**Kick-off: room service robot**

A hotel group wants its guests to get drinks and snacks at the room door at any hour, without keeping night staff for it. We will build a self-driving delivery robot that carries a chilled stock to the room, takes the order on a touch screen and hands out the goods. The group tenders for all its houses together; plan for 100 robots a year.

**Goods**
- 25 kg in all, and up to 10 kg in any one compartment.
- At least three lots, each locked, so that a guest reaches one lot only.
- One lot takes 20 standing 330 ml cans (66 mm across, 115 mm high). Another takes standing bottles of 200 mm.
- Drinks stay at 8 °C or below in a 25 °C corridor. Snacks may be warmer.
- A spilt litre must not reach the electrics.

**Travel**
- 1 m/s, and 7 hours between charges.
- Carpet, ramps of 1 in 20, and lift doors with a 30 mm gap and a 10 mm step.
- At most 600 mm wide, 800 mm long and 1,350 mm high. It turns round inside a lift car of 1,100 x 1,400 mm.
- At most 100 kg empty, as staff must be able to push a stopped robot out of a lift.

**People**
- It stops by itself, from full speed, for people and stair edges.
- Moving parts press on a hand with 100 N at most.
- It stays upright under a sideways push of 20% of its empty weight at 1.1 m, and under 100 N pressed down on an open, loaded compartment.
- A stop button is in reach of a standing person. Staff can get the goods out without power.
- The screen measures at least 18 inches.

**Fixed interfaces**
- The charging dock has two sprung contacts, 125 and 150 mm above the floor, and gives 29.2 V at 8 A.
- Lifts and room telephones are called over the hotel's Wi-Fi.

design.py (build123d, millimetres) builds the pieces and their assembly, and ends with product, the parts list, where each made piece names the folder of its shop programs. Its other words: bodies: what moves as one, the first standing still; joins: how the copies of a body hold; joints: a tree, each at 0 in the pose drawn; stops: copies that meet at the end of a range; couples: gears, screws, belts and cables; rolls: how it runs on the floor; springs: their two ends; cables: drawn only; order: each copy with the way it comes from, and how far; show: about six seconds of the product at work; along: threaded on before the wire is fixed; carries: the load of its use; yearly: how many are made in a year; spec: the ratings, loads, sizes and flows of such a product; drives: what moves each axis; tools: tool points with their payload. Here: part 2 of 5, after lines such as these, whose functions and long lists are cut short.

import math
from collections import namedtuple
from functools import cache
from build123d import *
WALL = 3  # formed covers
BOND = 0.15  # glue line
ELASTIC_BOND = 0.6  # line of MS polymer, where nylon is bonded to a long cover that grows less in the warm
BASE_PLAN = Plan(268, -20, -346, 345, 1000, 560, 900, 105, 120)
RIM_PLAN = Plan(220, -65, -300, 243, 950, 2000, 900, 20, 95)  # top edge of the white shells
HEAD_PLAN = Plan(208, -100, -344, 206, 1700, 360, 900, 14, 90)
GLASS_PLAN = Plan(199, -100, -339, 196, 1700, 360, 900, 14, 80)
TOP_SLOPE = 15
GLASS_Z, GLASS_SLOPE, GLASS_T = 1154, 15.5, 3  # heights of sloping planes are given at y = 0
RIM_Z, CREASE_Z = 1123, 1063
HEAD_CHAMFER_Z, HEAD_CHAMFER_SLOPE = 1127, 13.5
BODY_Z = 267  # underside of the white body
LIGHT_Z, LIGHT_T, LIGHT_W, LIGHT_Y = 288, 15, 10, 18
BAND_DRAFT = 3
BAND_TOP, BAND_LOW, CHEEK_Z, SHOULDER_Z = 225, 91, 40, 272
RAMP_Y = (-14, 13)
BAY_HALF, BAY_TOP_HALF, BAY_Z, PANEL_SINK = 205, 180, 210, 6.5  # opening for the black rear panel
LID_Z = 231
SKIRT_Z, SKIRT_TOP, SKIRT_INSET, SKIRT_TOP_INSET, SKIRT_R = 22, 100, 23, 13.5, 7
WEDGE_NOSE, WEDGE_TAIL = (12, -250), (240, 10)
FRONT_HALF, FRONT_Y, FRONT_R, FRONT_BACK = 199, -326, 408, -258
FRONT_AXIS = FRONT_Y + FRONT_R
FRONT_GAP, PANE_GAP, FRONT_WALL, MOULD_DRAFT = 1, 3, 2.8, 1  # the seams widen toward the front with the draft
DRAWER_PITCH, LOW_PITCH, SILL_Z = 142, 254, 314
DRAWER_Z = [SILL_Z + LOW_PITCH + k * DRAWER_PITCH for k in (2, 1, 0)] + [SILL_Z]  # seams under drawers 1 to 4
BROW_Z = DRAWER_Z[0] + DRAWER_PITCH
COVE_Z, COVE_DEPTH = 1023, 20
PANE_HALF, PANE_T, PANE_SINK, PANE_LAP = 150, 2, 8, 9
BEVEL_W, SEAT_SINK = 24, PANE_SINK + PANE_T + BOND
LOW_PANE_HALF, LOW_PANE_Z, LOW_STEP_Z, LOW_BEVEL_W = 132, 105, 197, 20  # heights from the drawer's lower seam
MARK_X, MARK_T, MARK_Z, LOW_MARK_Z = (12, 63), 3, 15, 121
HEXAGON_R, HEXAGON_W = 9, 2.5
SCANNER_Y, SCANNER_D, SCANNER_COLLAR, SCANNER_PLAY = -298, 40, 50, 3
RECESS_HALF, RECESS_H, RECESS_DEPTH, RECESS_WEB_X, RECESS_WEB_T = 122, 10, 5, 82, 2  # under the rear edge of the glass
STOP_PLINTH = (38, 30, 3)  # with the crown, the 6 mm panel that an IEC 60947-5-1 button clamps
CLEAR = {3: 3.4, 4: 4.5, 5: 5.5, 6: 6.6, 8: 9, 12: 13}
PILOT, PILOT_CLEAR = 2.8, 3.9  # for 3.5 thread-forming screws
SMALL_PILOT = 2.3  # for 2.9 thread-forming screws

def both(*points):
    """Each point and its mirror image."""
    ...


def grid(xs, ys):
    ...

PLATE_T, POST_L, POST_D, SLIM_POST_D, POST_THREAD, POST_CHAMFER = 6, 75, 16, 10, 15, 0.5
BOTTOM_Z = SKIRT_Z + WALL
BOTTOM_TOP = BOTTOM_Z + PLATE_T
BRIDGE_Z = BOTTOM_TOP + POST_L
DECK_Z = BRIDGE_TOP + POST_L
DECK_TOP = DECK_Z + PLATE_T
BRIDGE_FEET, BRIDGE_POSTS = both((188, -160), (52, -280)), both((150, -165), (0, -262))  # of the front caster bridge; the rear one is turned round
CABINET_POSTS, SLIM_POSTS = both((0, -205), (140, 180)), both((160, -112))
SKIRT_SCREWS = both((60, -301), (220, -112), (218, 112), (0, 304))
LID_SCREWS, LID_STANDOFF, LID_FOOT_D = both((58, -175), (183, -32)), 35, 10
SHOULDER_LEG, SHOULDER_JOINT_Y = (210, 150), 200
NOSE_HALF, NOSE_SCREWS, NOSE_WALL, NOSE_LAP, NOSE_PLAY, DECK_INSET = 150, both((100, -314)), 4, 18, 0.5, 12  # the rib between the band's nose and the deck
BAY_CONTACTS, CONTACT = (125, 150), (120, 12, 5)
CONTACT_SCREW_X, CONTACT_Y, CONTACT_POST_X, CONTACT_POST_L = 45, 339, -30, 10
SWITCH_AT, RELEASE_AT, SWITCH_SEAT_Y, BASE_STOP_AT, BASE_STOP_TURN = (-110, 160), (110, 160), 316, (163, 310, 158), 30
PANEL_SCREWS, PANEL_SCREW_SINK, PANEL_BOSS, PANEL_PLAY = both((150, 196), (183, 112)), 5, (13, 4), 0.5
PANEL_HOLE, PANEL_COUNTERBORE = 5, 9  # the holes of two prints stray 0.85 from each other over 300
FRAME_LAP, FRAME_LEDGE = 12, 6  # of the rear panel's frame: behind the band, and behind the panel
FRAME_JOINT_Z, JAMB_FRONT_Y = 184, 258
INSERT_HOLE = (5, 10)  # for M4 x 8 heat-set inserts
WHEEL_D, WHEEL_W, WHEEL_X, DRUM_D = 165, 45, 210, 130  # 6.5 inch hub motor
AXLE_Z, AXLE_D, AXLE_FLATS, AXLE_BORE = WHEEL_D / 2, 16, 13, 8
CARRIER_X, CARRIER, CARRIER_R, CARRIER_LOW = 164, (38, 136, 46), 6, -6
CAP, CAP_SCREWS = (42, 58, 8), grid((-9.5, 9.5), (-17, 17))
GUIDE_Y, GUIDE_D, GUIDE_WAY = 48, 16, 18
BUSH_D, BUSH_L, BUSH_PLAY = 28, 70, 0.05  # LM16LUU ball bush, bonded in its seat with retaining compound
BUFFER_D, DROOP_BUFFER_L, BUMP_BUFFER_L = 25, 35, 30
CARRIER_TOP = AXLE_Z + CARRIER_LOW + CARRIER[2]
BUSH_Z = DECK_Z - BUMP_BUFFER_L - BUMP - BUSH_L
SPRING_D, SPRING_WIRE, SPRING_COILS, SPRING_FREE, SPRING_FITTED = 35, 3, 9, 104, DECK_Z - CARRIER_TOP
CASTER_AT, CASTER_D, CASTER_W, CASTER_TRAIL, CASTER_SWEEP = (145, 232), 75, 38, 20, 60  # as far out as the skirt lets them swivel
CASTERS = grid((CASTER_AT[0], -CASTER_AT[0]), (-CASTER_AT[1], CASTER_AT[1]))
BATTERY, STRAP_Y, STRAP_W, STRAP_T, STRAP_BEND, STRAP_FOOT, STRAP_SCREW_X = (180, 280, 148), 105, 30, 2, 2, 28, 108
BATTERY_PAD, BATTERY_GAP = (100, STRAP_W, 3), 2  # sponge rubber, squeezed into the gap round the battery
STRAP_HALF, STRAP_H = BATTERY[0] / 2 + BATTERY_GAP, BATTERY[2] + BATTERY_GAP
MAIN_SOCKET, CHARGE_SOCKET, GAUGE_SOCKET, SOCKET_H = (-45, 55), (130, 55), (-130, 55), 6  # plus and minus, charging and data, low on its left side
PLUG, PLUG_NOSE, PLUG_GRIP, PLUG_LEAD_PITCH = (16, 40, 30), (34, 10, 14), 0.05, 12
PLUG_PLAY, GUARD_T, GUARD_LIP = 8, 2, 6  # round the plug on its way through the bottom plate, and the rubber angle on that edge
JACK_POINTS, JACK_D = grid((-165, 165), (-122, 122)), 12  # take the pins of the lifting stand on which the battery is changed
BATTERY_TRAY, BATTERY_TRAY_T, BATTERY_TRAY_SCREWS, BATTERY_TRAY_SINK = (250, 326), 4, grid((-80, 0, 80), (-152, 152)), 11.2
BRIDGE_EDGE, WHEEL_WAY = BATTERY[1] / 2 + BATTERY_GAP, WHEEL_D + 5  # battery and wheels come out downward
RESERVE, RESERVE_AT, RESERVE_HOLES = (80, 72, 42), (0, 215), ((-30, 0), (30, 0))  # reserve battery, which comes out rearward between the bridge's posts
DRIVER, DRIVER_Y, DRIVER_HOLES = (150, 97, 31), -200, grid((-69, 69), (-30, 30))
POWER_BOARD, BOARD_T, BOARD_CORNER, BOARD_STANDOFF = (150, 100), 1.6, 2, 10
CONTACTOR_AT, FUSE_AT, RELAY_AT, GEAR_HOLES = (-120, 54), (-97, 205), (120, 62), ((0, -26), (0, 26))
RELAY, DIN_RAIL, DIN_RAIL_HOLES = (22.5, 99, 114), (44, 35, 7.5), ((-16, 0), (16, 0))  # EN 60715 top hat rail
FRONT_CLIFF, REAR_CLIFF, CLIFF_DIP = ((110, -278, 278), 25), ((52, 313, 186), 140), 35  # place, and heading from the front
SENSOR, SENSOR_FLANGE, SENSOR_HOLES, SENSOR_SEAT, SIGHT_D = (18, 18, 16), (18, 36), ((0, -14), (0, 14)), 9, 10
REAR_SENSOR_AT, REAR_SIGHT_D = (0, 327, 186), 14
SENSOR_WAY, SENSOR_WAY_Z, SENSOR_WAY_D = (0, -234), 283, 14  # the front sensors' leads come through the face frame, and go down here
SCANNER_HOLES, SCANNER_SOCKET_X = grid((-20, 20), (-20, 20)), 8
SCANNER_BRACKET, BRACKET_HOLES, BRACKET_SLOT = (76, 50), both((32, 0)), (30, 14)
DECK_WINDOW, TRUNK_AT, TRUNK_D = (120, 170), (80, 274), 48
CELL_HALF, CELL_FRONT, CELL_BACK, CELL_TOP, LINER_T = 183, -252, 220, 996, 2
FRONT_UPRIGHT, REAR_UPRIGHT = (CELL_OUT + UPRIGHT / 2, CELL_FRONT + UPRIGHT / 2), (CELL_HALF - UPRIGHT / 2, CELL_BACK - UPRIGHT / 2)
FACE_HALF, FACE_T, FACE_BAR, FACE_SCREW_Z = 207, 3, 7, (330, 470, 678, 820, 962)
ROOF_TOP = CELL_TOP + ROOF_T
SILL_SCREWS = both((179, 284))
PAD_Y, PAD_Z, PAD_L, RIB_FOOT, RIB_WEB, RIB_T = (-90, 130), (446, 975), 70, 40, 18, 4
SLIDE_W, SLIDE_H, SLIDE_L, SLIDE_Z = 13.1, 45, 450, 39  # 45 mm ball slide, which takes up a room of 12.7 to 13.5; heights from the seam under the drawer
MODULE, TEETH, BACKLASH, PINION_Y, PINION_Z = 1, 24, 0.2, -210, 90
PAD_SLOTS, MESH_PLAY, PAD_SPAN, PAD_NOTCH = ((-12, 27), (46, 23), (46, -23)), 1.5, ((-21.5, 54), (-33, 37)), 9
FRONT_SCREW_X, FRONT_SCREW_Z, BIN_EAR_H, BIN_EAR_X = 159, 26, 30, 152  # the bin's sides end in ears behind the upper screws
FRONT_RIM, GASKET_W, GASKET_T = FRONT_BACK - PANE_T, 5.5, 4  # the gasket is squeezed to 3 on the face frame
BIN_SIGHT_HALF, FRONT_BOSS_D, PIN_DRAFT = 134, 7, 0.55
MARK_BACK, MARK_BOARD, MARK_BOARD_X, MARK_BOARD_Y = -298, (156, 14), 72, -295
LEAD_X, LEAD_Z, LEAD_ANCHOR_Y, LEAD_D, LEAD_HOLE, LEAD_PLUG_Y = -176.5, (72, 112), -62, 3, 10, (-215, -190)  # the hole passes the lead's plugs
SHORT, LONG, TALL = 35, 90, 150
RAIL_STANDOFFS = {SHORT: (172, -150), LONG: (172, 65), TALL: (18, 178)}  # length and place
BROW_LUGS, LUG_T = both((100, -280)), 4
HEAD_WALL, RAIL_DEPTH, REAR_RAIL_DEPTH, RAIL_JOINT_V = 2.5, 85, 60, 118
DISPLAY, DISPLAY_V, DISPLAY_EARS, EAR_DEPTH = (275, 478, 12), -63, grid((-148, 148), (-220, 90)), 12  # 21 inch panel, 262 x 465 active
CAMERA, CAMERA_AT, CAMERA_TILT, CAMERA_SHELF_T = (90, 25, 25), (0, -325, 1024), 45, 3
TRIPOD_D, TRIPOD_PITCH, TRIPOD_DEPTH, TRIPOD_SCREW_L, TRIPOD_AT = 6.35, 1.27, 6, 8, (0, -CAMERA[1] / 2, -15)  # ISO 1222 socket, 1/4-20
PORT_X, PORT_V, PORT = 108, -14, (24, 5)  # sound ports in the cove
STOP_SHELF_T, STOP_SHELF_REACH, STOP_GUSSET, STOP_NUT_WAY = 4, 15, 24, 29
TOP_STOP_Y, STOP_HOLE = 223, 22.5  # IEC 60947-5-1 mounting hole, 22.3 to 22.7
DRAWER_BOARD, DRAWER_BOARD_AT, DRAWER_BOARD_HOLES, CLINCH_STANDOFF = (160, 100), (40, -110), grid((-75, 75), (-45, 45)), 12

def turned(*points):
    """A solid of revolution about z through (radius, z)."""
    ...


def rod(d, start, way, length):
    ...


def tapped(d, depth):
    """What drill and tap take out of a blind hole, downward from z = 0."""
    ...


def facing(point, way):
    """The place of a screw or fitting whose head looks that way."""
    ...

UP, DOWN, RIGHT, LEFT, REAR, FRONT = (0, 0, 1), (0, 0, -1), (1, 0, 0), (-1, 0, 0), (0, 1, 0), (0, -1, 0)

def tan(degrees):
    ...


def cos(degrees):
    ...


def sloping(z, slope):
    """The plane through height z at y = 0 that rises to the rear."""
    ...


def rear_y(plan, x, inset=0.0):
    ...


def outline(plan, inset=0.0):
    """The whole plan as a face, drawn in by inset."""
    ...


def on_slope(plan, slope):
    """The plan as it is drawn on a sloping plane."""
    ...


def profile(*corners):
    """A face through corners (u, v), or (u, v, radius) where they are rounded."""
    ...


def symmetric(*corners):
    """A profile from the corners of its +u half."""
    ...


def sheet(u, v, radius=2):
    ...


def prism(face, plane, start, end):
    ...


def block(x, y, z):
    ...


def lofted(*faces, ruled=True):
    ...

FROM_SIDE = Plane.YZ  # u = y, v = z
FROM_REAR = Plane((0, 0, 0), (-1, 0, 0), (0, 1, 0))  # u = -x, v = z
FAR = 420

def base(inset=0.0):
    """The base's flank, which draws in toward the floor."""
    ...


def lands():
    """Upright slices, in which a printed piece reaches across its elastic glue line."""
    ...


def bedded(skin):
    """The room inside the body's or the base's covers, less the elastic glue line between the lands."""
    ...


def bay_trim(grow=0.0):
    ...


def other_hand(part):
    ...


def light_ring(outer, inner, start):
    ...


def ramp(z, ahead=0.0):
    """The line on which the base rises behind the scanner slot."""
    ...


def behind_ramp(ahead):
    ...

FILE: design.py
@cache
def shoulder_ring():
    """The raised rear of the base: the ramp behind the slot and the chamfered ledge under the light band."""
    top, flare, ledge = LIGHT_Z - ELASTIC_BOND, (SHOULDER_Z - BAND_TOP) * tan(BAND_DRAFT), 25

    def plan(z, inset):
        return Pos(0, 0, z) * outline(BASE_PLAN, inset)

    with BuildPart() as ring:
        add(lofted(plan(BAND_TOP + 0.3, 0), plan(SHOULDER_Z + 0.5, -flare), plan(top, 9)))
        add(prism(behind_ramp(7.5), FROM_SIDE, -FAR, FAR), mode=Mode.INTERSECT)
        seat = profile(ramp(BAND_TOP - 20, 3), ramp(BAND_TOP + 2, 3), ramp(BAND_TOP + 5, 0.5), ramp(SHOULDER_Z + 0.3, 0.5), (FAR, SHOULDER_Z + 0.3), (FAR, BAND_TOP - 20))
        add(prism(seat, FROM_SIDE, -FAR, FAR) - bedded(base), mode=Mode.SUBTRACT)
        hollow = lofted(plan(BAND_TOP - 10, 6), plan(SHOULDER_Z - 1, 4), plan(top - 3, 12), plan(top - 2.5, ledge), plan(top + 5, ledge))
        add(hollow & prism(behind_ramp(4), FROM_SIDE, -FAR, FAR), mode=Mode.SUBTRACT)
        add(prism(profile(ramp(BAND_TOP - 20, -14), (FAR, BAND_TOP - 20), (FAR, SHOULDER_Z - 16), ramp(SHOULDER_Z - 16, -14)), FROM_SIDE, -FAR, FAR), mode=Mode.SUBTRACT)
        add(prism(light_ring(3, 1 + LIGHT_W, LIGHT_Y), Plane.XY, top - 1, LIGHT_Z - BOND) & lands())  # under the light band
    return ring.part


def make_shoulder_rear():
    # bonded between the side shoulders; the joints are filled before painting
    with BuildPart() as shoulder:
        add(shoulder_ring())
        add(block((-FAR, FAR), (SHOULDER_JOINT_Y + 0.1, FAR), (0, FAR)), mode=Mode.INTERSECT)
    return shoulder.part


@cache
def make_shoulder_right():
    with BuildPart() as shoulder:
        add(shoulder_ring())
        add(block((0, FAR), (-FAR, SHOULDER_JOINT_Y), (0, FAR)), mode=Mode.INTERSECT)
        add(block((0, FAR), (-FAR, RAMP_Y[0] - 4 + BOND), (0, LID_Z + 10)), mode=Mode.SUBTRACT)
        add(lofted(*[FROM_SIDE.offset(x) * profile(ramp(200, ahead), ramp(300, ahead), ramp(300, 30), ramp(200, 30)) for x, ahead in ((260, 9), (272, -1))]), mode=Mode.SUBTRACT)
        add(block((-1, WEDGE_TAIL[0] - 28), (-FAR, 60), (0, FAR)), mode=Mode.SUBTRACT)
        add(block((-1, WEDGE_TAIL[0]), (-FAR, 60), (BODY_Z - 1, FAR)), mode=Mode.SUBTRACT)
        x, y = SHOULDER_LEG  # leg to the deck
        add(block((x, FAR), (y - 1.5, y + 1.5), (SHOULDER_Z - 32, BODY_Z - 1)) & base(WALL + 1.5))
        add(rod(14, (x, y, DECK_TOP), UP, BODY_Z - 1 - DECK_TOP))
        add(rod(10, (x, y, DECK_TOP + 4), UP, 100), mode=Mode.SUBTRACT)
        add(rod(CLEAR[4], (x, y, DECK_TOP), UP, 5), mode=Mode.SUBTRACT)
    return shoulder.part


def make_shoulder_left():
    return other_hand(make_shoulder_right())


def make_slot_wall():
    """The wedge that closes the scanner slot behind the scanner's field."""
    (a, b), (c, d) = WEDGE_NOSE, WEDGE_TAIL

    def wedge(inset):
        return symmetric((max(a - inset / 2, 1), b + inset), (c - 1.33 * inset - max(inset - 2 * a, 0), d + 0.01 * inset))

    with BuildPart() as wall:
        add(prism(wedge(0), Plane.XY, LID_Z + ELASTIC_BOND, BODY_Z - 0.5))
        add([rod(LID_FOOT_D, (*at, LID_Z + 0.1), UP, 1) for at in LID_SCREWS])  # feet that set the glue line
        add(prism(wedge(2.5), Plane.XY, LID_Z + 3, BODY_Z), mode=Mode.SUBTRACT)
        add(prism(wedge(23), Plane.XY, LID_Z - 1, BODY_Z), mode=Mode.SUBTRACT)
        add(prism(behind_ramp(8), FROM_SIDE, -FAR, FAR), mode=Mode.SUBTRACT)
        for at, size in [(at, CLEAR[4]) for at in LID_SCREWS] + [(CABINET_POSTS[0], POST_D + 4), (SENSOR_WAY, SENSOR_WAY_D)]:
            add(rod(size, (*at, LID_Z), UP, 3), mode=Mode.SUBTRACT)
    return wall.part


def base_stop_plane():
    return Plane(BASE_STOP_AT, UP, Vector(REAR).rotate(Axis.Z, -BASE_STOP_TURN))


def bay(grow):
    """The rear panel's outline, from the skirt up."""
    return prism(bay_trim(grow), FROM_REAR, 190, FAR) & block((-FAR, FAR), (0, FAR), (SKIRT_TOP + PANEL_PLAY, FAR))


def sensor_plane(at, heading, dip):
    """At a sensor's flange, which lies level; the sensor looks along -z."""
    look = Vector(FRONT).rotate(Axis.X, dip).rotate(Axis.Z, heading)
    return Plane(at, Vector(DOWN).rotate(Axis.X, dip).rotate(Axis.Z, heading), -look)


CLIFF_PLANES = [sensor_plane((side * x, y, z), side * heading, CLIFF_DIP) for (x, y, z), heading in (FRONT_CLIFF, REAR_CLIFF) for side in (1, -1)]
REAR_SENSOR_PLANE = sensor_plane(REAR_SENSOR_AT, 180, 0)


def sensor_seat(plane, way, sight=SIGHT_D):
    """A pad for a sensor's flange, with a root that runs that way to the wall, and a tube round its line of sight"""
    pad = sheet(*[(-size / 2, size / 2) for size in SENSOR_FLANGE], 3)
    return prism(pad, plane, -SENSOR_SEAT, 0) + Solid.extrude(plane.offset(-1) * pad, Vector(way) * 60) + plane * rod(sight + 3, (0, 0, -1), DOWN, 50)


def sensor_holes(plane, sight=SIGHT_D):
    return [plane * rod(sight, (0, 0, 0), DOWN, 60), *[plane * rod(SMALL_PILOT, (*at, 0), DOWN, SENSOR_SEAT - 1) for at in SENSOR_HOLES]]


@cache
def panel_body(wall=0.0):
    """The base as far as the rear panel's face; with a wall, as far as its back."""
    wide, low, high = CONTACT[0] / 2 + 6, BAY_CONTACTS[0] - 12, BAY_CONTACTS[1] + 12
    seat = [FROM_REAR.offset(y - wall) * sheet((-wide - grow, wide + grow), (low - grow, high + grow), 6 + grow) for y, grow in ((CONTACT_Y, -wall), (CONTACT_Y - 20, 1 - wall))]
    with BuildPart() as solid:
        add(base(PANEL_SINK + wall))
        add(lofted(*seat))  # flat seat for the contacts
        with Locations(*[facing((x, SWITCH_SEAT_Y, z), REAR) for x, z in (SWITCH_AT, RELEASE_AT)]):
            add(turned((0, -wall), (20 + wall, -wall), (21.5 + wall, 40), (0, 40)), mode=Mode.SUBTRACT)
        add(base_stop_plane() * turned((0, -wall), (17 + wall, -wall), (22 + wall, 20), (0, 20)), mode=Mode.SUBTRACT)
    return solid.part


def under_panel_screw(x, z):
    return x, round(rear_y(BASE_PLAN, x, PANEL_SINK + (BAND_TOP - z) * tan(BAND_DRAFT))) - PANEL_SCREW_SINK, z


PANEL_SEATS = [facing(under_panel_screw(*at), REAR) for at in PANEL_SCREWS]
CONTACT_SCREWS, CONTACT_POSTS = grid((-CONTACT_SCREW_X, CONTACT_SCREW_X), BAY_CONTACTS), grid([CONTACT_POST_X], BAY_CONTACTS)


def make_rear_panel():
    """Black service panel with the stop button, main switch, brake release, rear sensors and charging contacts; all fuses lie behind it."""
    (boss, under), sensors = PANEL_BOSS, [(plane, SIGHT_D) for plane in CLIFF_PLANES[2:]] + [(REAR_SENSOR_PLANE, REAR_SIGHT_D)]
    with BuildPart() as panel:
        add(panel_body() - panel_body(WALL))
        add(bay(-PANEL_PLAY), mode=Mode.INTERSECT)
        for seat in PANEL_SEATS:
            add((seat * rod(boss, (0, 0, -under), UP, 30)) & base(PANEL_SINK + 1))
            add(seat * turned((0, -under), (PANEL_HOLE / 2, -under), (PANEL_HOLE / 2, 0), (PANEL_COUNTERBORE / 2, 0), (PANEL_COUNTERBORE / 2, 30), (0, 30)), mode=Mode.SUBTRACT)
        for plane, sight in sensors:
            add(sensor_seat(plane, REAR, sight) & base(PANEL_SINK + 1))
            add(sensor_holes(plane, sight), mode=Mode.SUBTRACT)
        add([rod(d, (x, CONTACT_Y - 5, z), REAR, 10) for d, places in ((CLEAR[4], CONTACT_SCREWS), (10, CONTACT_POSTS)) for x, z in places], mode=Mode.SUBTRACT)
        add([rod(STOP_HOLE, (x, SWITCH_SEAT_Y - 5, z), REAR, 10) for x, z in (SWITCH_AT, RELEASE_AT)], mode=Mode.SUBTRACT)
        add(base_stop_plane() * rod(STOP_HOLE, (0, 0, 1), DOWN, WALL + 2), mode=Mode.SUBTRACT)
    return panel.part


@cache
def panel_frame(elastic=False):
    """Bonded behind the band's opening; the rear panel's bosses sit in its four lugs"""
    (boss, under), back = PANEL_BOSS, PANEL_SINK + WALL + 0.3
    with BuildPart() as frame:
        add(((bedded(base) if elastic else base(WALL + BOND)) - base(back + WALL)) & (bay(FRAME_LAP) - bay(-FRAME_LEDGE)))
        add(bay(0) - base(back), mode=Mode.SUBTRACT)
        for seat, (x, z) in zip(PANEL_SEATS, PANEL_SCREWS):
            outward = UP if z > BASE_STOP_AT[2] else (x, 0, 0)
            add(prism(sheet((-9, 20), (-9, 9), 8), Plane(seat.position, outward, REAR), -under - INSERT_HOLE[1] - 2, 30) & base(back))
            add(seat * rod(boss + 1, (0, 0, -under), UP, 40), mode=Mode.SUBTRACT)
            add(seat * rod(INSERT_HOLE[0], (0, 0, -under), DOWN, INSERT_HOLE[1]), mode=Mode.SUBTRACT)
    return frame.part


def make_panel_lintel():
    with BuildPart() as lintel:
        add(panel_frame(elastic=True))
        split(bisect_by=Plane.XY.offset(FRAME_JOINT_Z + BOND), keep=Keep.TOP)
    return lintel.part


def make_right_panel_jamb():
    with BuildPart() as jamb:
        add(panel_frame())
        add(block((0, FAR), (JAMB_FRONT_Y, FAR), (0, FRAME_JOINT_Z)), mode=Mode.INTERSECT)
    return jamb.part


def make_left_panel_jamb():
    return other_hand(make_right_panel_jamb())


def make_charging_contact():
    """Two screws hold it; the current goes through a brass post that bears on it alone."""
    with BuildPart() as contact:
        with BuildSketch():
            SlotOverall(*CONTACT[:2])
            with Locations(*both((CONTACT_SCREW_X, 0)), (CONTACT_POST_X, 0)):
                Circle(2, mode=Mode.SUBTRACT)
        extrude(amount=CONTACT[2])
    return contact.part


# ---------------------------------------------------------------- head
def head_body(inset=0.0):
    """Upright walls with a chamfer up to the glass."""
    waistline = sloping(HEAD_CHAMFER_Z - inset / 2, HEAD_CHAMFER_SLOPE) * outline(on_slope(HEAD_PLAN, HEAD_CHAMFER_SLOPE), inset)
    top = glass_plane(GLASS_T + BOND + inset) * outline(on_slope(GLASS_PLAN, GLASS_SLOPE), inset * 0.6)
    return lofted(Pos(0, 0, -260) * waistline, waistline, top)


def glass_plane(below=0.0):
    return sloping(GLASS_Z, GLASS_SLOPE).offset(-below)


def cove(inset=0.0):
    """The hollow under the brow, turned about the axis of the drawer fronts."""
    r, top = FRONT_R - inset, COVE_Z + inset
    section = profile((r, BROW_Z - 30), (r + 80, BROW_Z - 30), (r + 80, top), (r, top, COVE_DEPTH + inset))
    return Solid.revolve(Pos(0, FRONT_AXIS) * Rot(0, 0, -135) * (Plane.XZ * section), 90, Axis((0, FRONT_AXIS, 0), (0, 0, 1)))


def rim_plane():
    return sloping(RIM_Z, TOP_SLOPE)


@cache
def head_shell():
    """The dark surround, open below, with a flange for the glass and a ledge for the crown."""
    plan = on_slope(HEAD_PLAN, TOP_SLOPE)
    with BuildPart() as shell:
        add(head_body() - cove())
        add(head_body(HEAD_WALL) - cove(HEAD_WALL), mode=Mode.SUBTRACT)
        add(prism(outline(on_slope(GLASS_PLAN, GLASS_SLOPE), 11), glass_plane(), -12, 0), mode=Mode.SUBTRACT)
        split(bisect_by=Plane.XY.offset(BROW_Z + PANE_GAP / 2), keep=Keep.TOP)
        add(block((-FAR, FAR), (FRONT_BACK, FAR), (0, ROOF_TOP)), mode=Mode.SUBTRACT)
        ledge = prism(outline(plan, -3) - outline(plan, 2.2), rim_plane(), -WALL - 2.5, -WALL - BOND)
        add([ledge & block(sorted((side * 20, side * FAR)), (-150, FAR), (0, 1300)) for side in (1, -1)])
    return shell.part


def screw_lug(at, way):
    """A ribbed foot that runs that way to the head's wall"""
    foot = prism(sheet((-7, 60), (-7, 7), 5), Plane.XY, 0, LUG_T) + block((6, 60), (-2, 2), (0, 16))
    return ((Plane(at, way, UP) * foot) & head_body(1)) - cove(1) - rod(CLEAR[4], at, UP, LUG_T)


def on_glass(shape):
    """The head's rails have z = 0 on top of the cover glass."""
    return glass_plane().location.inverse() * shape


@cache
def make_head_rail_right():
    with BuildPart() as rail:
        add(on_glass(head_shell()))
        add(block((PANE_HALF + 0.1, FAR), (-FAR, RAIL_JOINT_V), (-RAIL_DEPTH, 0)), mode=Mode.INTERSECT)
        for u, v in (ear for ear in DISPLAY_EARS if ear[0] > 0):  # display lugs
            lug = block((u - 7, u + 7), (v - 7, v + 7), (-EAR_DEPTH - 12, -EAR_DEPTH)) + block((u, FAR), (v - 2.5, v + 2.5), (-EAR_DEPTH - 14, -EAR_DEPTH))
            add(lug & on_glass(head_body(1.2)))
            add(rod(SMALL_PILOT, (u, v, -EAR_DEPTH), DOWN, 15), mode=Mode.SUBTRACT)
        add([on_glass(screw_lug((*at, ROOF_TOP + length), RIGHT)) for length, at in RAIL_STANDOFFS.items() if length != TALL])
        add(on_glass(rod(14, (*FRONT_UPRIGHT, ROOF_TOP - 1), UP, 6)), mode=Mode.SUBTRACT)  # clears a screw's head
    return rail.part

def stop_shelf():
    """Lies under the crown, and takes a blow on the stop button to the head's wall through two gussets; forked round the button's nut"""
    v, x, top = TOP_STOP_Y / cos(TOP_SLOPE), RAIL_STANDOFFS[TALL][0], -WALL - BOND
    root, tip, under = v - 40, v + STOP_SHELF_REACH, top - STOP_SHELF_T
    gusset = profile((root, top), (tip, top), (tip, under), (v - 28, under - STOP_GUSSET), (root, under - STOP_GUSSET))
    shelf = block((-x, x), (root, tip), (under, top)) + [prism(gusset, FROM_SIDE, u - 2, u + 2) for u in (x, -x)]
    fork = rod(STOP_NUT_WAY, (0, v, 0), DOWN, 10) + block((-STOP_NUT_WAY / 2, STOP_NUT_WAY / 2), (v, FAR), (-10, 0))
    return rim_plane() * (shelf - fork) - head_body(1)


def glass_edge(inset):
    return prism(outline(on_slope(GLASS_PLAN, GLASS_SLOPE), inset), Plane.XY, -REAR_RAIL_DEPTH, 0)


def make_head_rail_rear():
    # its tongues are bonded inside the side rails; the joints are filled before painting
    inner, low, high, plan = HEAD_WALL + 2.5, -REAR_RAIL_DEPTH, 34 - REAR_RAIL_DEPTH, on_slope(HEAD_PLAN, TOP_SLOPE)
    with BuildPart() as rail:
        add(on_glass(head_shell()))
        add(block((-FAR, FAR), (RAIL_JOINT_V + 0.1, FAR), (low, 0)), mode=Mode.INTERSECT)
        bed = prism(outline(plan, -4) - outline(plan, -0.5), rim_plane(), -WALL - ELASTIC_BOND, -WALL)  # the crown's glue line
        add(on_glass(bed - lands()), mode=Mode.SUBTRACT)
        for outer, span in ((1, (RAIL_JOINT_V + 1, RAIL_JOINT_V + 12)), (HEAD_WALL + BOND, (RAIL_JOINT_V - 14, RAIL_JOINT_V + 2))):
            add(on_glass(head_body(outer) - head_body(inner)) & block((-FAR, FAR), span, (low, high)))
        add(on_glass(head_body(1) - head_body(12)) & block((-FAR, FAR), (RAIL_JOINT_V + 12, FAR), (low, low + 3)))  # stiffening flange
        floor, behind = -GLASS_T - RECESS_H, (RAIL_JOINT_V, FAR)
        add((on_glass(head_body(1)) & block((-RECESS_HALF - HEAD_WALL, RECESS_HALF + HEAD_WALL), behind, (floor - HEAD_WALL, 0))) - glass_edge(RECESS_DEPTH + HEAD_WALL))
        web = RECESS_WEB_T / 2
        for span in ((-RECESS_HALF, -RECESS_WEB_X - web), (web - RECESS_WEB_X, RECESS_WEB_X - web), (RECESS_WEB_X + web, RECESS_HALF)):
            add(block(span, behind, (floor, 0)) - glass_edge(RECESS_DEPTH), mode=Mode.SUBTRACT)
        add(on_glass(stop_shelf()))
        add([on_glass(screw_lug((*at, ROOF_TOP + TALL), REAR)) for at in both(RAIL_STANDOFFS[TALL])])
    return rail.part


def make_head_rail_left():
    return other_hand(make_head_rail_right())


def camera_plane():
    """At the camera's glass; z looks forward and down."""
    return Plane(CAMERA_AT, RIGHT, Vector(FRONT).rotate(Axis.X, CAMERA_TILT))


def make_brow():
    wide, high, deep = CAMERA
    with BuildPart() as brow:
        add(head_shell())
        add(block((-PANE_HALF, PANE_HALF), (-FAR, -200), (0, 1300)), mode=Mode.INTERSECT)
        shelf = camera_plane() * block((-36, 36), (-high / 2 - CAMERA_SHELF_T, -high / 2), (-deep, 20))  # camera shelf
        add(shelf - cove(1))
        add(camera_plane() * rod(7, TRIPOD_AT, FRONT, CAMERA_SHELF_T), mode=Mode.SUBTRACT)
        add(prism(sheet((-38, 38), (-6.5, 6.5), 6), camera_plane(), 0, 25), mode=Mode.SUBTRACT)
        for x, _ in both((PORT_X, 0)):
            add(prism(sheet((x - PORT[0] / 2, x + PORT[0] / 2), (PORT_V, PORT_V + PORT[1]), 1), camera_plane(), -20, 25), mode=Mode.SUBTRACT)
        for x, y in BROW_LUGS:
            add(screw_lug((x, y, ROOF_TOP), FRONT))
    return brow.part


def make_crown():
    """The white land between the head and the shells' top edge; the upper stop button passes through it."""
    with BuildPart() as crown:
        with BuildSketch():
            add(outline(on_slope(RIM_PLAN, TOP_SLOPE), 4.2))
            add(outline(on_slope(HEAD_PLAN, TOP_SLOPE), -0.9), mode=Mode.SUBTRACT)
            add(symmetric((FAR, -FAR), (FAR, -140)), mode=Mode.SUBTRACT)
            with Locations((0, TOP_STOP_Y / cos(TOP_SLOPE))):
                Circle(STOP_HOLE / 2, mode=Mode.SUBTRACT)
        extrude(amount=WALL)
    return crown.part


def make_stop_plinth():
    with BuildPart() as plinth:
        with BuildSketch():
            RectangleRounded(*STOP_PLINTH[:2], 6)
            Circle(STOP_HOLE / 2, mode=Mode.SUBTRACT)
        extrude(amount=STOP_PLINTH[2])
    return plinth.part


def make_cover_glass():
    with BuildPart() as glass:
        extrude(outline(on_slope(GLASS_PLAN, GLASS_SLOPE)), GLASS_T, dir=(0, 0, -1))
    return glass.part


# ---------------------------------------------------------------- drawer fronts, with z = 0 at the seam below
def bow(sink, low, high):
    """The cylinder that lies sink behind the drawers' face."""
    return Solid.make_cylinder(FRONT_R - sink, high - low, Plane((0, FRONT_AXIS, low), (0, 1, 0), (0, 0, 1)))


def front_body(low, high, back, inset=0.0):
    """A bowed block with draft toward the front; inset gives the room behind its walls."""
    def section(y):
        shrink = inset + (back - y) * tan(MOULD_DRAFT)
        return Plane.XZ.offset(-y) * symmetric((FRONT_HALF - shrink, low + shrink), (FRONT_HALF - shrink, high - shrink))

    with BuildPart() as blank:
        add(lofted(section(back), section(FRONT_Y - 1)))
        add(bow(inset, low - 1, high + 1), mode=Mode.INTERSECT)
        fillet([edge for edge in blank.edges() if abs(edge.center().X) > FRONT_HALF - 10 and edge.center().Y < back - 1 and edge.bounding_box().size.Z > 10], 1 if inset else 3.5)
    return blank.part


def screw_boss(at, d, hole, sink):
    """Runs forward from a point to the wall that lies sink behind the drawers' face, and is cored nearly down to it"""
    x, y, z = at
    length = y - FRONT_AXIS + math.sqrt((FRONT_R - sink) ** 2 - x * x)
    taper, mouth = length * tan(PIN_DRAFT), hole / 2 + 0.05
    return facing(at, FRONT) * turned((mouth, 0), (d / 2, 0), (d / 2 + taper, length + 1.5), (0, length + 1.5), (0, length), (mouth - taper, length))


def boss_gussets(x, z):
    """Two upright ribs that steady a boss"""
    def section(y, half_t, half_h):
        return Plane.XZ.offset(-y) * profile((x - half_t, z - half_h), (x + half_t, z - half_h), (x + half_t, z + half_h), (x - half_t, z + half_h))

    return lofted(section(FRONT_RIM - 2, 0.6, 5), section(FRONT_Y, 1.2, 32)) - rod(FRONT_BOSS_D - 1, (x, FRONT_RIM, z), FRONT, 80)


def window(pitch, grow=0.0, flare=0.0):
    """The window seen from the front; flare 1 gives the outer edge of its bevel."""
    wide, top = PANE_HALF + grow + flare * BEVEL_W, pitch + 20
    if pitch == DRAWER_PITCH:
        return symmetric((wide, -20), (wide, top))
    narrow, drop = LOW_PANE_HALF + grow + flare * LOW_BEVEL_W, grow + flare * 6
    return symmetric((narrow, LOW_PANE_Z - grow - flare * LOW_BEVEL_W, 3 + 14 * flare), (narrow, LOW_STEP_Z - drop, 4),
                     (wide, LOW_STEP_Z + 8 - drop - 5 * flare, 6 + 2 * flare), (wide, top))


def wrapped(face, sink):
    """A face's edge laid on the bowed front."""
    def onto(p):
        return Vector(p.X, FRONT_AXIS - math.sqrt((FRONT_R - sink) ** 2 - p.X**2), p.Y)

    return Wire([Edge.make_spline([onto(edge @ (k / 6)) for k in range(7)]) for edge in face.outer_wire().order_edges()])


def window_recess(pitch, wall=0.0):
    """The bevel round the window and the rebate for its pane; with a wall, the same seen from behind."""
    outer, inner = window(pitch, 0.3 + wall / 3, 1.1), window(pitch, 0.3 + wall)
    wires = [(Plane.XZ.offset(-FRONT_Y + 10) * outer).outer_wire(), wrapped(outer, 0.9 * wall - 0.1 * PANE_SINK), wrapped(inner, PANE_SINK + wall), (Plane.XZ.offset(-FRONT_BACK) * inner).outer_wire()]
    return Solid.make_loft(wires, ruled=True) - bow(SEAT_SINK + wall, -40, pitch + 40)


def mark_z(pitch):
    return MARK_Z if pitch == DRAWER_PITCH else LOW_MARK_Z


def front_screws(pitch):
    return both((FRONT_SCREW_X, FRONT_SCREW_Z), (FRONT_SCREW_X, bin_tops(pitch)[1] - BIN_EAR_H / 2))


def mark_openings(pitch, play):
    """Slots for the two light marks, and for the hexagon between the lowest pair, seen from the front."""
    with BuildSketch() as openings:
        with Locations(*both((sum(MARK_X) / 2, mark_z(pitch)))):
            Rectangle(MARK_X[1] - MARK_X[0] + 4 * play, MARK_T + 2 * play)
        if pitch == LOW_PITCH:
            with Locations((0, LOW_MARK_Z)):
                RegularPolygon(HEXAGON_R + play, 6, rotation=90)
    return openings.faces()


@cache
def front_outside(pitch):
    return front_body(FRONT_GAP / 2, pitch - FRONT_GAP / 2, FRONT_RIM) - window_recess(pitch)


def drawer_front(pitch):
    """A moulded frame, open at the back: the tinted pane lies in a bevelled recess, the bin is screwed to its bosses."""
    z, behind = mark_z(pitch), -FRONT_BACK + 15
    with BuildPart() as front:
        add(front_outside(pitch))
        hollow = front_body(FRONT_GAP / 2, pitch - FRONT_GAP / 2, FRONT_RIM, FRONT_WALL) - window_recess(pitch, FRONT_WALL)
        add(hollow - [boss_gussets(*at) for at in front_screws(pitch)], mode=Mode.SUBTRACT)
        sight = window(pitch, -PANE_LAP) & symmetric((FAR, z + 13), (FAR, pitch - 18))
        add(prism(sight.face(), Plane.XZ, behind, FAR), mode=Mode.SUBTRACT)
        for slot in mark_openings(pitch, BOND):
            if abs(slot.center().X) > 1:
                add(prism(slot, Plane.XZ, behind, FAR), mode=Mode.SUBTRACT)
            else:
                corners = [Vector(0, 0, HEXAGON_R - 0.6 * HEXAGON_W).rotate(Axis.Y, 60 * k) for k in range(6)]  # light for the hexagon
                add([rod(2, corner + (0, -behind, z), FRONT, 80) for corner in corners], mode=Mode.SUBTRACT)
        for x, level in front_screws(pitch):
            add(screw_boss((x, FRONT_RIM, level), FRONT_BOSS_D, PILOT, FRONT_WALL + (0.68 * PANE_SINK if pitch == DRAWER_PITCH else 0)) & front_outside(pitch))
        add([screw_boss((x, MARK_BOARD_Y, z), 6, SMALL_PILOT, SEAT_SINK + FRONT_WALL) for x, _ in both((MARK_BOARD_X, 0))])
    return front.part


def make_drawer_front():
    return drawer_front(DRAWER_PITCH)


def make_tall_drawer_front():
    return drawer_front(LOW_PITCH)


PANE_R = FRONT_R - PANE_SINK - PANE_T / 2  # of the pane's middle


def pane_face(pitch):
    """The pane seen from the front."""
    with BuildSketch() as pane:
        add(window(pitch, -0.5))
        add(symmetric((FAR, PANE_GAP / 2), (FAR, pitch - PANE_GAP / 2)), mode=Mode.INTERSECT)
        add(mark_openings(pitch, 0.2), mode=Mode.SUBTRACT)
    return pane.face()


def pane(pitch):
    """Cut flat and bent hot, so its edges point at the axis of the bow."""
    def radial(wire):
        def at(p, radius):
            return Vector(p.X * radius / PANE_R, FRONT_AXIS - math.sqrt(PANE_R**2 - p.X**2) * radius / PANE_R, p.Y)

        bent = [Wire([Edge.make_spline([at(edge @ (k / 6), radius) for k in range(7)]) for edge in wire.order_edges()]) for radius in (PANE_R + 3, PANE_R - 3)]
        flat = [Wire([Edge.make_spline([Vector(at(edge @ (k / 6), PANE_R).X, y, (edge @ (k / 6)).Y) for k in range(7)]) for edge in wire.order_edges()]) for y in (-FAR, FRONT_BACK)]
        return Solid.make_loft([flat[0], *bent, flat[1]], ruled=True)

    face = pane_face(pitch)
    with BuildPart() as glazing:
        add(bow(PANE_SINK, 0, pitch) - bow(PANE_SINK + PANE_T, -1, pitch + 1))
        add(radial(face.outer_wire()), mode=Mode.INTERSECT)
        add([radial(slot) for slot in face.inner_wires()], mode=Mode.SUBTRACT)
    return glazing.part


def make_window():
    return pane(DRAWER_PITCH)


def make_tall_window():
    return pane(LOW_PITCH)


def make_light_mark():
    """An acrylic bar that leads the light of three diodes through the pane."""
    with BuildPart() as mark:
        with BuildSketch():
            with Locations((0, FRONT_AXIS)):
                Circle(FRONT_R - PANE_SINK + 0.3)
            add(profile((MARK_X[0], -FAR), (MARK_X[1], -FAR), (MARK_X[1], MARK_BACK), (MARK_X[0], MARK_BACK)), mode=Mode.INTERSECT)
        extrude(amount=MARK_T)
    return mark.part


def make_light_hexagon():
    with BuildPart() as mark:
        with BuildSketch():
            RegularPolygon(HEXAGON_R, 6, rotation=90)
            RegularPolygon(HEXAGON_R - HEXAGON_W, 6, rotation=90, mode=Mode.SUBTRACT)
        extrude(amount=PANE_T)
    return mark.part


def sill_body(inset=0.0):
    return front_body(BODY_Z, SILL_Z - FRONT_GAP / 2, CELL_FRONT - FACE_T, inset)


def make_sill():
    with BuildPart() as sill:
        add(sill_body() - sill_body(FRONT_WALL))
        add([screw_boss((x, CELL_FRONT - FACE_T, z), FRONT_BOSS_D, PILOT, FRONT_WALL) & sill_body() for x, z in SILL_SCREWS])
        for plane in CLIFF_PLANES[:2]:  # the front cliff sensors look out through its underside
            add(sensor_seat(plane, -plane.z_dir) & sill_body(1))
            add(sensor_holes(plane), mode=Mode.SUBTRACT)
    return sill.part


# ---------------------------------------------------------------- chassis
def pierced(shape, *groups):
    """A flat outline less its round holes, each group a diameter and its places."""
    with BuildSketch() as sketch:
        add(shape)
        for d, places in groups:
            with Locations(*places):
                Circle(d / 2, mode=Mode.SUBTRACT)
    return sketch.face()


def about(centre, offsets):
    return [(centre[0] + u, centre[1] + v) for u, v in offsets]


def fore_and_aft(points):
    return [*points, *[(-x, -y) for x, y in points]]


GUIDE_POSTS = grid((CARRIER_X, -CARRIER_X), (-GUIDE_Y, GUIDE_Y))
STRAP_SCREWS = grid((STRAP_SCREW_X, -STRAP_SCREW_X), (-STRAP_Y, STRAP_Y))
CONTACTOR_SCREWS, FUSE_SCREWS, DIN_RAIL_SCREWS = about(CONTACTOR_AT, GEAR_HOLES), about(FUSE_AT, GEAR_HOLES), about(RELAY_AT, DIN_RAIL_HOLES)
BRACKET_SCREWS = about((0, SCANNER_Y), BRACKET_HOLES)
RESERVE_SCREWS = about(RESERVE_AT, RESERVE_HOLES)
POLE_X = -BATTERY[0] / 2 - SOCKET_H


def scanner_way():
    """With the skirt off, the scanner comes out downward on its bracket."""
    half, rear = (size / 2 + SCANNER_PLAY for size in SCANNER_BRACKET)
    return sheet((-half, half), (-FAR, SCANNER_Y + rear), 6)


def plug_way(grow=0.0):
    """The room in which the battery's plug and its leads pass the bottom plate."""
    half = PLUG[1] / 2 + PLUG_PLAY + grow
    return sheet((POLE_X - PLUG[0] - PLUG_PLAY - grow, 0), (MAIN_SOCKET[0] - half, MAIN_SOCKET[0] + half), PLUG_PLAY + grow)


def make_bottom_plate():
    with BuildPart() as plate:
        with BuildSketch() as blank:
            add(outline(BASE_PLAN, 31))
            for x, y in CASTERS:
                add(SlotCenterPoint((1.2 * x, 1.2 * y), (x, y), 2 * CASTER_SWEEP + 4, mode=Mode.PRIVATE), mode=Mode.SUBTRACT)
            with Locations(*both((WHEEL_X + 25, 0))):
                RectangleRounded(WHEEL_W + 56, WHEEL_WAY, 6, mode=Mode.SUBTRACT)
            with Locations(*both((CARRIER_X + 10, 0))):  # for the axle caps and their screws
                RectangleRounded(CAP[0] + 24, CAP[1] + 4, 6, mode=Mode.SUBTRACT)
            RectangleRounded(BATTERY[0] + 14, 2 * BRIDGE_EDGE, 1, mode=Mode.SUBTRACT)
            for way in (1, -1):  # for the straps' feet
                add(sheet((-STRAP_HALF - STRAP_FOOT - 1.5, STRAP_HALF + STRAP_FOOT + 1.5), sorted((way * (STRAP_Y - STRAP_W / 2 - 1), way * BRIDGE_EDGE)), 3), mode=Mode.SUBTRACT)
            add([plug_way(GUARD_T), scanner_way()], mode=Mode.SUBTRACT)
        extrude(pierced(blank.face(), (CLEAR[6], fore_and_aft(BRIDGE_FEET) + GUIDE_POSTS), (5, SKIRT_SCREWS + BATTERY_TRAY_SCREWS),
                        (4, CONTACTOR_SCREWS + DIN_RAIL_SCREWS), (CLEAR[4], RESERVE_SCREWS), (JACK_D, JACK_POINTS)), PLATE_T, dir=UP)
    return plate.part


def make_edge_guard():
    """A rubber angle on the edge of the plug's way; z = 0 is under the bottom plate."""
    with BuildPart() as guard:
        add(prism(plug_way(GUARD_T), Plane.XY, 0, PLATE_T))
        add(prism(plug_way(GUARD_T + GUARD_LIP), Plane.XY, PLATE_T, PLATE_T + GUARD_T))
        add(prism(plug_way(), Plane.XY, 0, 2 * PLATE_T), mode=Mode.SUBTRACT)
        split(bisect_by=Plane.YZ.offset(POLE_X - GUARD_T), keep=Keep.BOTTOM)
    return guard.part


def make_battery_tray():
    """Closes the bottom plate from below, and comes down with the battery on it; it is drawn countersinks up."""
    with BuildPart() as tray:
        with BuildSketch():
            RectangleRounded(*BATTERY_TRAY, 20)
            with Locations(*STRAP_SCREWS):
                Circle(2, mode=Mode.SUBTRACT)
        extrude(amount=BATTERY_TRAY_T)
        with Locations(*[(*at, BATTERY_TRAY_T) for at in BATTERY_TRAY_SCREWS]):
            CounterSinkHole(CLEAR[5] / 2, BATTERY_TRAY_SINK / 2, counter_sink_angle=90)
    return tray.part


def make_caster_bridge():
    blank = symmetric((202, -BRIDGE_EDGE, 8), (202, -205, 20), (165, -264, 25), (66, -296, 20)) - scanner_way()
    with BuildPart() as bridge:
        extrude(pierced(blank, (CLEAR[6], BRIDGE_FEET + BRIDGE_POSTS), (CLEAR[12], both((CASTER_AT[0], -CASTER_AT[1]))),
                        (4, about((0, DRIVER_Y), DRIVER_HOLES) + [(-x, -y) for x, y in FUSE_SCREWS])), PLATE_T, dir=UP)
    return bridge.part


def make_base_deck():
    with BuildPart() as deck:
        with BuildSketch() as blank:
            add(symmetric((NOSE_HALF, -FAR), (NOSE_HALF, -250, 20), (222, -70, 20), (222, 170, 15), (160, 198, 15), (60, 215, 15), (22, 276, 10)))
            add(outline(BASE_PLAN, DECK_INSET), mode=Mode.INTERSECT)
            RectangleRounded(*DECK_WINDOW, 20, mode=Mode.SUBTRACT)
            with Locations((0, SCANNER_Y)):
                RectangleRounded(SCANNER_COLLAR + 2, SCANNER_COLLAR + 2, 4, mode=Mode.SUBTRACT)
        extrude(pierced(blank.face(), (CLEAR[6], fore_and_aft(BRIDGE_POSTS) + GUIDE_POSTS + CABINET_POSTS + SLIM_POSTS),
                        (4, LID_SCREWS + both(SHOULDER_LEG) + BRACKET_SCREWS), (CLEAR[4], NOSE_SCREWS), (SENSOR_WAY_D, [SENSOR_WAY])), PLATE_T, dir=UP)
    return deck.part


def make_scanner_bracket():
    """Screwed under the deck's window; the scanner's plugs come up through its slot."""
    with BuildPart() as bracket:
        with BuildSketch() as blank:
            RectangleRounded(*SCANNER_BRACKET, 6)
            SlotOverall(*BRACKET_SLOT, mode=Mode.SUBTRACT)
        extrude(pierced(blank.face(), (CLEAR[3], SCANNER_HOLES), (CLEAR[4], BRACKET_HOLES)), PLATE_T, dir=UP)
    return bracket.part


def post(d):
    with BuildPart() as part:
        Cylinder(d / 2, POST_L, align=(Align.CENTER, Align.CENTER, Align.MIN))
        chamfer(part.edges().filter_by(GeomType.CIRCLE), POST_CHAMFER)
        with Locations(facing((0, 0, POST_L), UP), facing((0, 0, 0), DOWN)):
            add(tapped(6, POST_THREAD), mode=Mode.SUBTRACT)
    return part.part


def make_post():
    return post(POST_D)


def make_slim_post():
    return post(SLIM_POST_D)


GUIDE_L = DECK_Z - BOTTOM_TOP


def make_guide_post():
    """A hardened and ground shaft, tapped at both ends."""
    with BuildPart() as part:
        Cylinder(GUIDE_D / 2, GUIDE_L, align=(Align.CENTER, Align.CENTER, Align.MIN))
        chamfer(part.edges().filter_by(GeomType.CIRCLE), POST_CHAMFER)
        with Locations(facing((0, 0, GUIDE_L), UP), facing((0, 0, 0), DOWN)):
            add(tapped(6, POST_THREAD), mode=Mode.SUBTRACT)
    return part.part


def make_guide_bush():
    """A ball bush, drawn without its balls"""
    bore, r, c = GUIDE_D / 2 + 0.02, BUSH_D / 2, 0.5
    return turned((bore + c, 0), (r - c, 0), (r, c), (r, BUSH_L - c), (r - c, BUSH_L), (bore + c, BUSH_L), (bore, BUSH_L - c), (bore, c))


def make_wheel_spring():
    """A coil spring, drawn as the sleeve that it fills"""
    return turned((SPRING_D / 2 - SPRING_WIRE, 0), (SPRING_D / 2, 0), (SPRING_D / 2, SPRING_FITTED), (SPRING_D / 2 - SPRING_WIRE, SPRING_FITTED))


def buffer(length):
    bore = 0.95 * GUIDE_D / 2
    return turned((bore, 0), (BUFFER_D / 2, 0), (BUFFER_D / 2, length), (bore, length))


def make_droop_buffer():
    return buffer(DROOP_BUFFER_L)


def make_bump_buffer():
    return buffer(BUMP_BUFFER_L)


AXLE_SLOT, CAP_THREAD, CARRIER_LEAD_IN = AXLE_D + 0.1, 15, 0.5


def make_wheel_carrier():
    """About the axle, whose upper flat lies in the slot."""
    with BuildPart() as carrier:
        with Locations((0, 0, CARRIER_LOW)):
            Box(*CARRIER, align=(Align.CENTER, Align.CENTER, Align.MIN))
        fillet(carrier.edges().filter_by(Axis.Z), CARRIER_R)
        Box(CARRIER[0], AXLE_SLOT, AXLE_FLATS, mode=Mode.SUBTRACT)
        with Locations(*[(0, y, CARRIER_LOW + CARRIER[2]) for y in (-GUIDE_Y, GUIDE_Y)]):
            r = (BUSH_D + BUSH_PLAY) / 2
            add(turned((0, 0), (r + CARRIER_LEAD_IN, 0), (r, -CARRIER_LEAD_IN), (r, BUSH_Z - CARRIER_TOP), (0, BUSH_Z - CARRIER_TOP)), mode=Mode.SUBTRACT)
            Hole(GUIDE_WAY / 2)
        with Locations(*[facing((x, y, CARRIER_LOW), DOWN) for x, y in CAP_SCREWS]):
            add(tapped(8, CAP_THREAD), mode=Mode.SUBTRACT)
    return carrier.part


def make_axle_cap():
    """Drawn against the axle's lower flat, half a millimetre clear of the carrier."""
    with BuildPart() as cap:
        with BuildSketch():
            RectangleRounded(*CAP[:2], 5)
            with Locations(*CAP_SCREWS):
                Circle(CLEAR[8] / 2, mode=Mode.SUBTRACT)
        extrude(amount=CAP[2])
    return cap.part


# The hub motor's parts lie along z, with the axle toward -z.
AXLE_L = WHEEL_X - CARRIER_X + CARRIER[0] / 2


def make_hub_stator():
    """Hollow axle with two flats, 27-slot winding, encoder and holding brake."""
    with BuildPart() as stator:
        add(turned((0, -AXLE_L), (AXLE_D / 2, -AXLE_L), (AXLE_D / 2, -23.5), (8.5, -23.5), (8.5, -10), (11, -10), (11, -8), (26, -8), (26, -3), (31, -3), (31, -11),
                   (52, -11), (52, 11), (31, 11), (31, 3), (20, 3), (20, 7), (11, 7), (11, 10), (8.5, 10), (8.5, 20), (0, 20)))
        with PolarLocations(49, 27):
            Box(8, 3, 24, mode=Mode.SUBTRACT)
        with Locations(*[(0, side * (AXLE_FLATS / 2 + 2), -AXLE_L) for side in (1, -1)]):
            Box(AXLE_D, 4, (CARRIER[0] + CAP[0]) / 2 + 0.5, align=(Align.CENTER, Align.CENTER, Align.MIN), mode=Mode.SUBTRACT)
        add(rod(AXLE_BORE, (0, 0, -AXLE_L), UP, AXLE_L), mode=Mode.SUBTRACT)
    return stator.part


def make_hub_rotor():
    """Magnet drum with its side covers and bearing seats."""
    w, r = WHEEL_W / 2, DRUM_D / 2
    with BuildPart() as rotor:
        add(turned((9, -w), (24, -w), (28, 5 - w), (56, 5 - w), (58, 2 - w), (r, 2 - w), (r, w - 2), (58, w - 2), (56, w - 5), (28, w - 5), (24, w), (0, w), (0, 20.5), (15, 20.5), (15, 20),
                   (17.5, 20), (17.5, 10), (22, 10), (24, 13), (52.6, 13), (52.6, -13), (24, -13), (22, -10), (17.5, -10), (17.5, -20), (15, -20), (15, -20.5), (9, -20.5)))
    return rotor.part


def make_hub_tyre():
    with BuildPart() as tyre:
        Cylinder(WHEEL_D / 2, WHEEL_W)
        fillet(tyre.edges().filter_by(GeomType.CIRCLE), 9)
        Hole(DRUM_D / 2)
        for z in (-7, 7):
            add(turned((WHEEL_D / 2 - 2, z - 1.2), (WHEEL_D, z - 1.2), (WHEEL_D, z + 1.2), (WHEEL_D / 2 - 2, z + 1.2)), mode=Mode.SUBTRACT)
    return tyre.part


def make_hub_bearing_inner():
    return turned((8.5, 0), (11.4, 0), (11.4, 10), (8.5, 10))


def make_hub_bearing_outer():
    return turned((11.45, 0.3), (14.6, 0.3), (14.6, 0), (17.5, 0), (17.5, 10), (14.6, 10), (14.6, 9.7), (11.45, 9.7))


# The caster's stem and fork have their origin on the floor, under the stem; the wheel has it at its own centre.
def make_caster_stem():
    top = BRIDGE_Z
    return turned((0, top - 19), (14, top - 19), (14, top - 15.1), (7, top - 15.1), (7, top - 7), (24, top - 7), (24, top - 4), (12, top), (6, top), (6, top + 24), (0, top + 24))


def make_caster_fork():
    top, gap = BRIDGE_Z - 7.1, CASTER_W / 2 + 1
    with BuildPart() as fork:
        add(turned((7.1, top), (27, top), (27, top - 14), (24, top - 14), (24, top - 7.9), (7.1, top - 7.9)))
        cheek = profile((-21, top - 9), (21, top - 9), (CASTER_TRAIL + 11, CASTER_D / 2 - 10, 9), (CASTER_TRAIL - 9, CASTER_D / 2 - 10, 9))
        add([prism(cheek, FROM_SIDE, x, x + 2.5) for x in (gap + 1.5, -gap - 4)])
        add(rod(8, (-gap - 7, CASTER_TRAIL, CASTER_D / 2), RIGHT, 2 * gap + 14))
    return fork.part


def make_caster_wheel():
    with BuildPart() as wheel:
        Cylinder(CASTER_D / 2, CASTER_W)
        fillet(wheel.edges().filter_by(GeomType.CIRCLE), 6)
        Cylinder(8, CASTER_W + 4.6)
        Hole(4.05)
    return wheel.part


def hat(half, high, foot, thickness, radius):
    """The section of a top hat that stands on v = 0; half and high are its inside."""
    t, r = thickness, radius
    right = [(half + foot, 0), (half + foot, t), (half + t, t, r), (half + t, high + t, r + t)]
    inner = [(half, 0, r + t), (half, high, r)]
    return profile(*right, *[(-c[0], *c[1:]) for c in right[::-1]], *[(-c[0], *c[1:]) for c in inner], *inner[::-1])


def make_battery_strap():
    with BuildPart() as strap:
        add(prism(hat(STRAP_HALF, STRAP_H, STRAP_FOOT, STRAP_T, STRAP_BEND), Plane.XZ, -STRAP_W / 2, STRAP_W / 2))
        with Locations(*both((STRAP_SCREW_X, 0, STRAP_T))):
            Hole(CLEAR[4] / 2)
    return strap.part


def make_battery_pad():
    return Box(*BATTERY_PAD, align=(Align.CENTER, Align.CENTER, Align.MIN))


def plug_nose(grip=0.0):
    """What the battery's socket grips."""
    return prism(sheet(*[(-(size + grip) / 2, (size + grip) / 2) for size in PLUG_NOSE[:2]], 3), FROM_SIDE, 0, PLUG_NOSE[2])

def make_battery():
    with BuildPart() as pack:
        Box(*BATTERY, align=(Align.CENTER, Align.CENTER, Align.MIN))
        fillet(pack.edges().filter_by(Axis.Y), 5)
        y, z = MAIN_SOCKET
        add(prism(sheet((y - PLUG[1] / 2, y + PLUG[1] / 2), (z - BOTTOM_Z - 8, z - BOTTOM_Z + 8), 3), FROM_SIDE, POLE_X, -BATTERY[0] / 2))
        add(Pos(POLE_X, y, z - BOTTOM_Z) * plug_nose(), mode=Mode.SUBTRACT)
        add([rod(12, (-BATTERY[0] / 2, y, z - BOTTOM_Z), RIGHT, 2) for y, z in (CHARGE_SOCKET, GAUGE_SOCKET)], mode=Mode.SUBTRACT)
    return pack.part


def make_battery_plug():
    """Its leads leave upward; x = 0 is the socket's face."""
    with BuildPart() as plug:
        Box(*PLUG, align=(Align.MAX, Align.CENTER, Align.CENTER))
        fillet(plug.edges().filter_by(Axis.X), 3)
        add(plug_nose(PLUG_GRIP))
    return plug.part


def boxed(size, foot, holes, d, t=3):
    """A bought unit: its case on a flange with screw holes."""
    with BuildPart() as unit:
        with BuildSketch():
            RectangleRounded(*size[:2], 3)
        extrude(amount=size[2])
        with BuildSketch():
            RectangleRounded(*foot, 3)
            with Locations(*holes):
                Circle(d / 2, mode=Mode.SUBTRACT)
        extrude(amount=t)
    return unit.part


def make_wheel_driver():
    with BuildPart() as driver:
        add(boxed((DRIVER[0] - 24, *DRIVER[1:]), DRIVER[:2], DRIVER_HOLES, CLEAR[4]))
        with Locations(*[(x, 36, DRIVER[2]) for x in (-42, 0, 42)]):  # plugs: left motor, supply and bus, right motor
            Box(32, 12, 16)
    return driver.part


def make_contactor():
    return boxed((40, 40, 62), (40, 62), GEAR_HOLES, CLEAR[4])


def make_reserve_battery():
    """Feeds the brake release when the main battery is flat."""
    with BuildPart() as pack:
        Box(*RESERVE, align=(Align.CENTER, Align.CENTER, Align.MIN))
        add([rod(4, (*at, 0), UP, 9) for at in RESERVE_HOLES], mode=Mode.SUBTRACT)
    return pack.part


def make_main_fuse():
    return boxed((26, 40, 32), (26, 62), GEAR_HOLES, CLEAR[4])


def make_din_rail():
    long, wide, high = DIN_RAIL
    section = symmetric((13.5, 0), (13.5, high - 1), (wide / 2, high - 1), (wide / 2, high), (12.5, high), (12.5, 1))
    return prism(section, FROM_SIDE, -long / 2, long / 2) - [rod(CLEAR[4], (*at, 0), UP, 1) for at in DIN_RAIL_HOLES]


def make_safety_relay():
    """Two catches in its foot snap over the rail's flanges; z = 0 is under the rail."""
    (wide, long, high), (_, rail, top) = RELAY, DIN_RAIL
    with BuildPart() as relay:
        add(block((-wide / 2, wide / 2), (-long / 2, long / 2), (top - 4, top - 4 + high)))
        add(prism(symmetric((rail / 2, top - 4), (rail / 2 - 0.6, top - 1), (rail / 2, top - 1), (rail / 2, top + 14), (rail / 2 - 1.5, top + 14), (rail / 2 - 1.5, top)), FROM_SIDE, -wide, wide), mode=Mode.SUBTRACT)
        with Locations(*[(0, way * (rail / 2 + 2.25), top) for way in (1, -1)]):
            Box(wide, 1.5, 28, mode=Mode.SUBTRACT)
    return relay.part


def make_range_sensor():
    return boxed(SENSOR, SENSOR_FLANGE, SENSOR_HOLES, CLEAR[3])


def make_scanner():
    base_h, collar_h, head_h = (z - DECK_Z for z in (LID_Z - WALL - SCANNER_PLAY, LID_Z + 1, BODY_Z - 2))
    with BuildPart() as scanner:
        with BuildSketch():
            RectangleRounded(SCANNER_COLLAR, SCANNER_COLLAR, 4)
        extrude(amount=base_h)
        add(turned((0, base_h), (SCANNER_COLLAR / 2, base_h), (SCANNER_COLLAR / 2, collar_h), (SCANNER_D / 2, collar_h + 1.5), (SCANNER_D / 2, head_h), (0, head_h)))
        add([rod(3, (*at, 0), UP, 8) for at in SCANNER_HOLES], mode=Mode.SUBTRACT)
    return scanner.part


def bare_board(size, holes, d):
    with BuildPart() as board:
        with BuildSketch():
            RectangleRounded(*size, BOARD_CORNER)
            with Locations(*holes):
                Circle(d / 2, mode=Mode.SUBTRACT)
        extrude(amount=BOARD_T)
    return board.part


def make_power_board():
    return bare_board(POWER_BOARD, DRIVER_HOLES, 4.3)


def make_drawer_board():
    return bare_board(DRAWER_BOARD, DRAWER_BOARD_HOLES, 3.2)


def make_mark_board():
    return bare_board(MARK_BOARD, both((MARK_BOARD_X, 0)), 3.2)


# Panel fittings of the 22 mm size: z = 0 is the panel's face.
def make_stop_button():
    return turned((0, -42), (9, -42), (9, -20), (11, -20), (11, 0), (8, 0), (8, 13), (14, 13), (15, 14), (15, 22), (13, 24.5), (0, 25))


def make_stop_collar():
    return turned((8, 0), (14, 0), (14, 9), (12, 12), (8, 12))


def make_main_switch():
    with BuildPart() as switch:
        add(turned((0, -34), (10.5, -34), (10.5, -18), (11, -18), (11, 0), (15, 0), (15, 4), (0, 4)))
        with Locations((0, 0, 9)):
            Box(7, 26, 10)
    return switch.part


def make_brake_release():
    """A key switch, with its key drawn out"""
    with BuildPart() as switch:
        add(turned((0, -34), (10.5, -34), (10.5, -18), (11, -18), (11, 0), (14, 0), (14, 4), (8, 4), (8, 6), (0, 6)))
        Box(2, 8, 30, mode=Mode.SUBTRACT)
    return switch.part


def make_ring_nut():
    return turned((11, 0), (14, 0), (14, 6), (11, 6))


# ---------------------------------------------------------------- cabinet
SLIDE_LEVELS = [z + SLIDE_Z for z in DRAWER_Z]
MOTOR_LEVELS = [z + PINION_Z for z in DRAWER_Z]
LEAD_ANCHORS = [(LEAD_ANCHOR_Y, z + LEAD_Z[1]) for z in DRAWER_Z]
SIDE_STUDS = grid(PAD_Y, PAD_Z)
PAD_NUTS = [at for z in MOTOR_LEVELS for at in about((PINION_Y, z), PAD_SLOTS)]
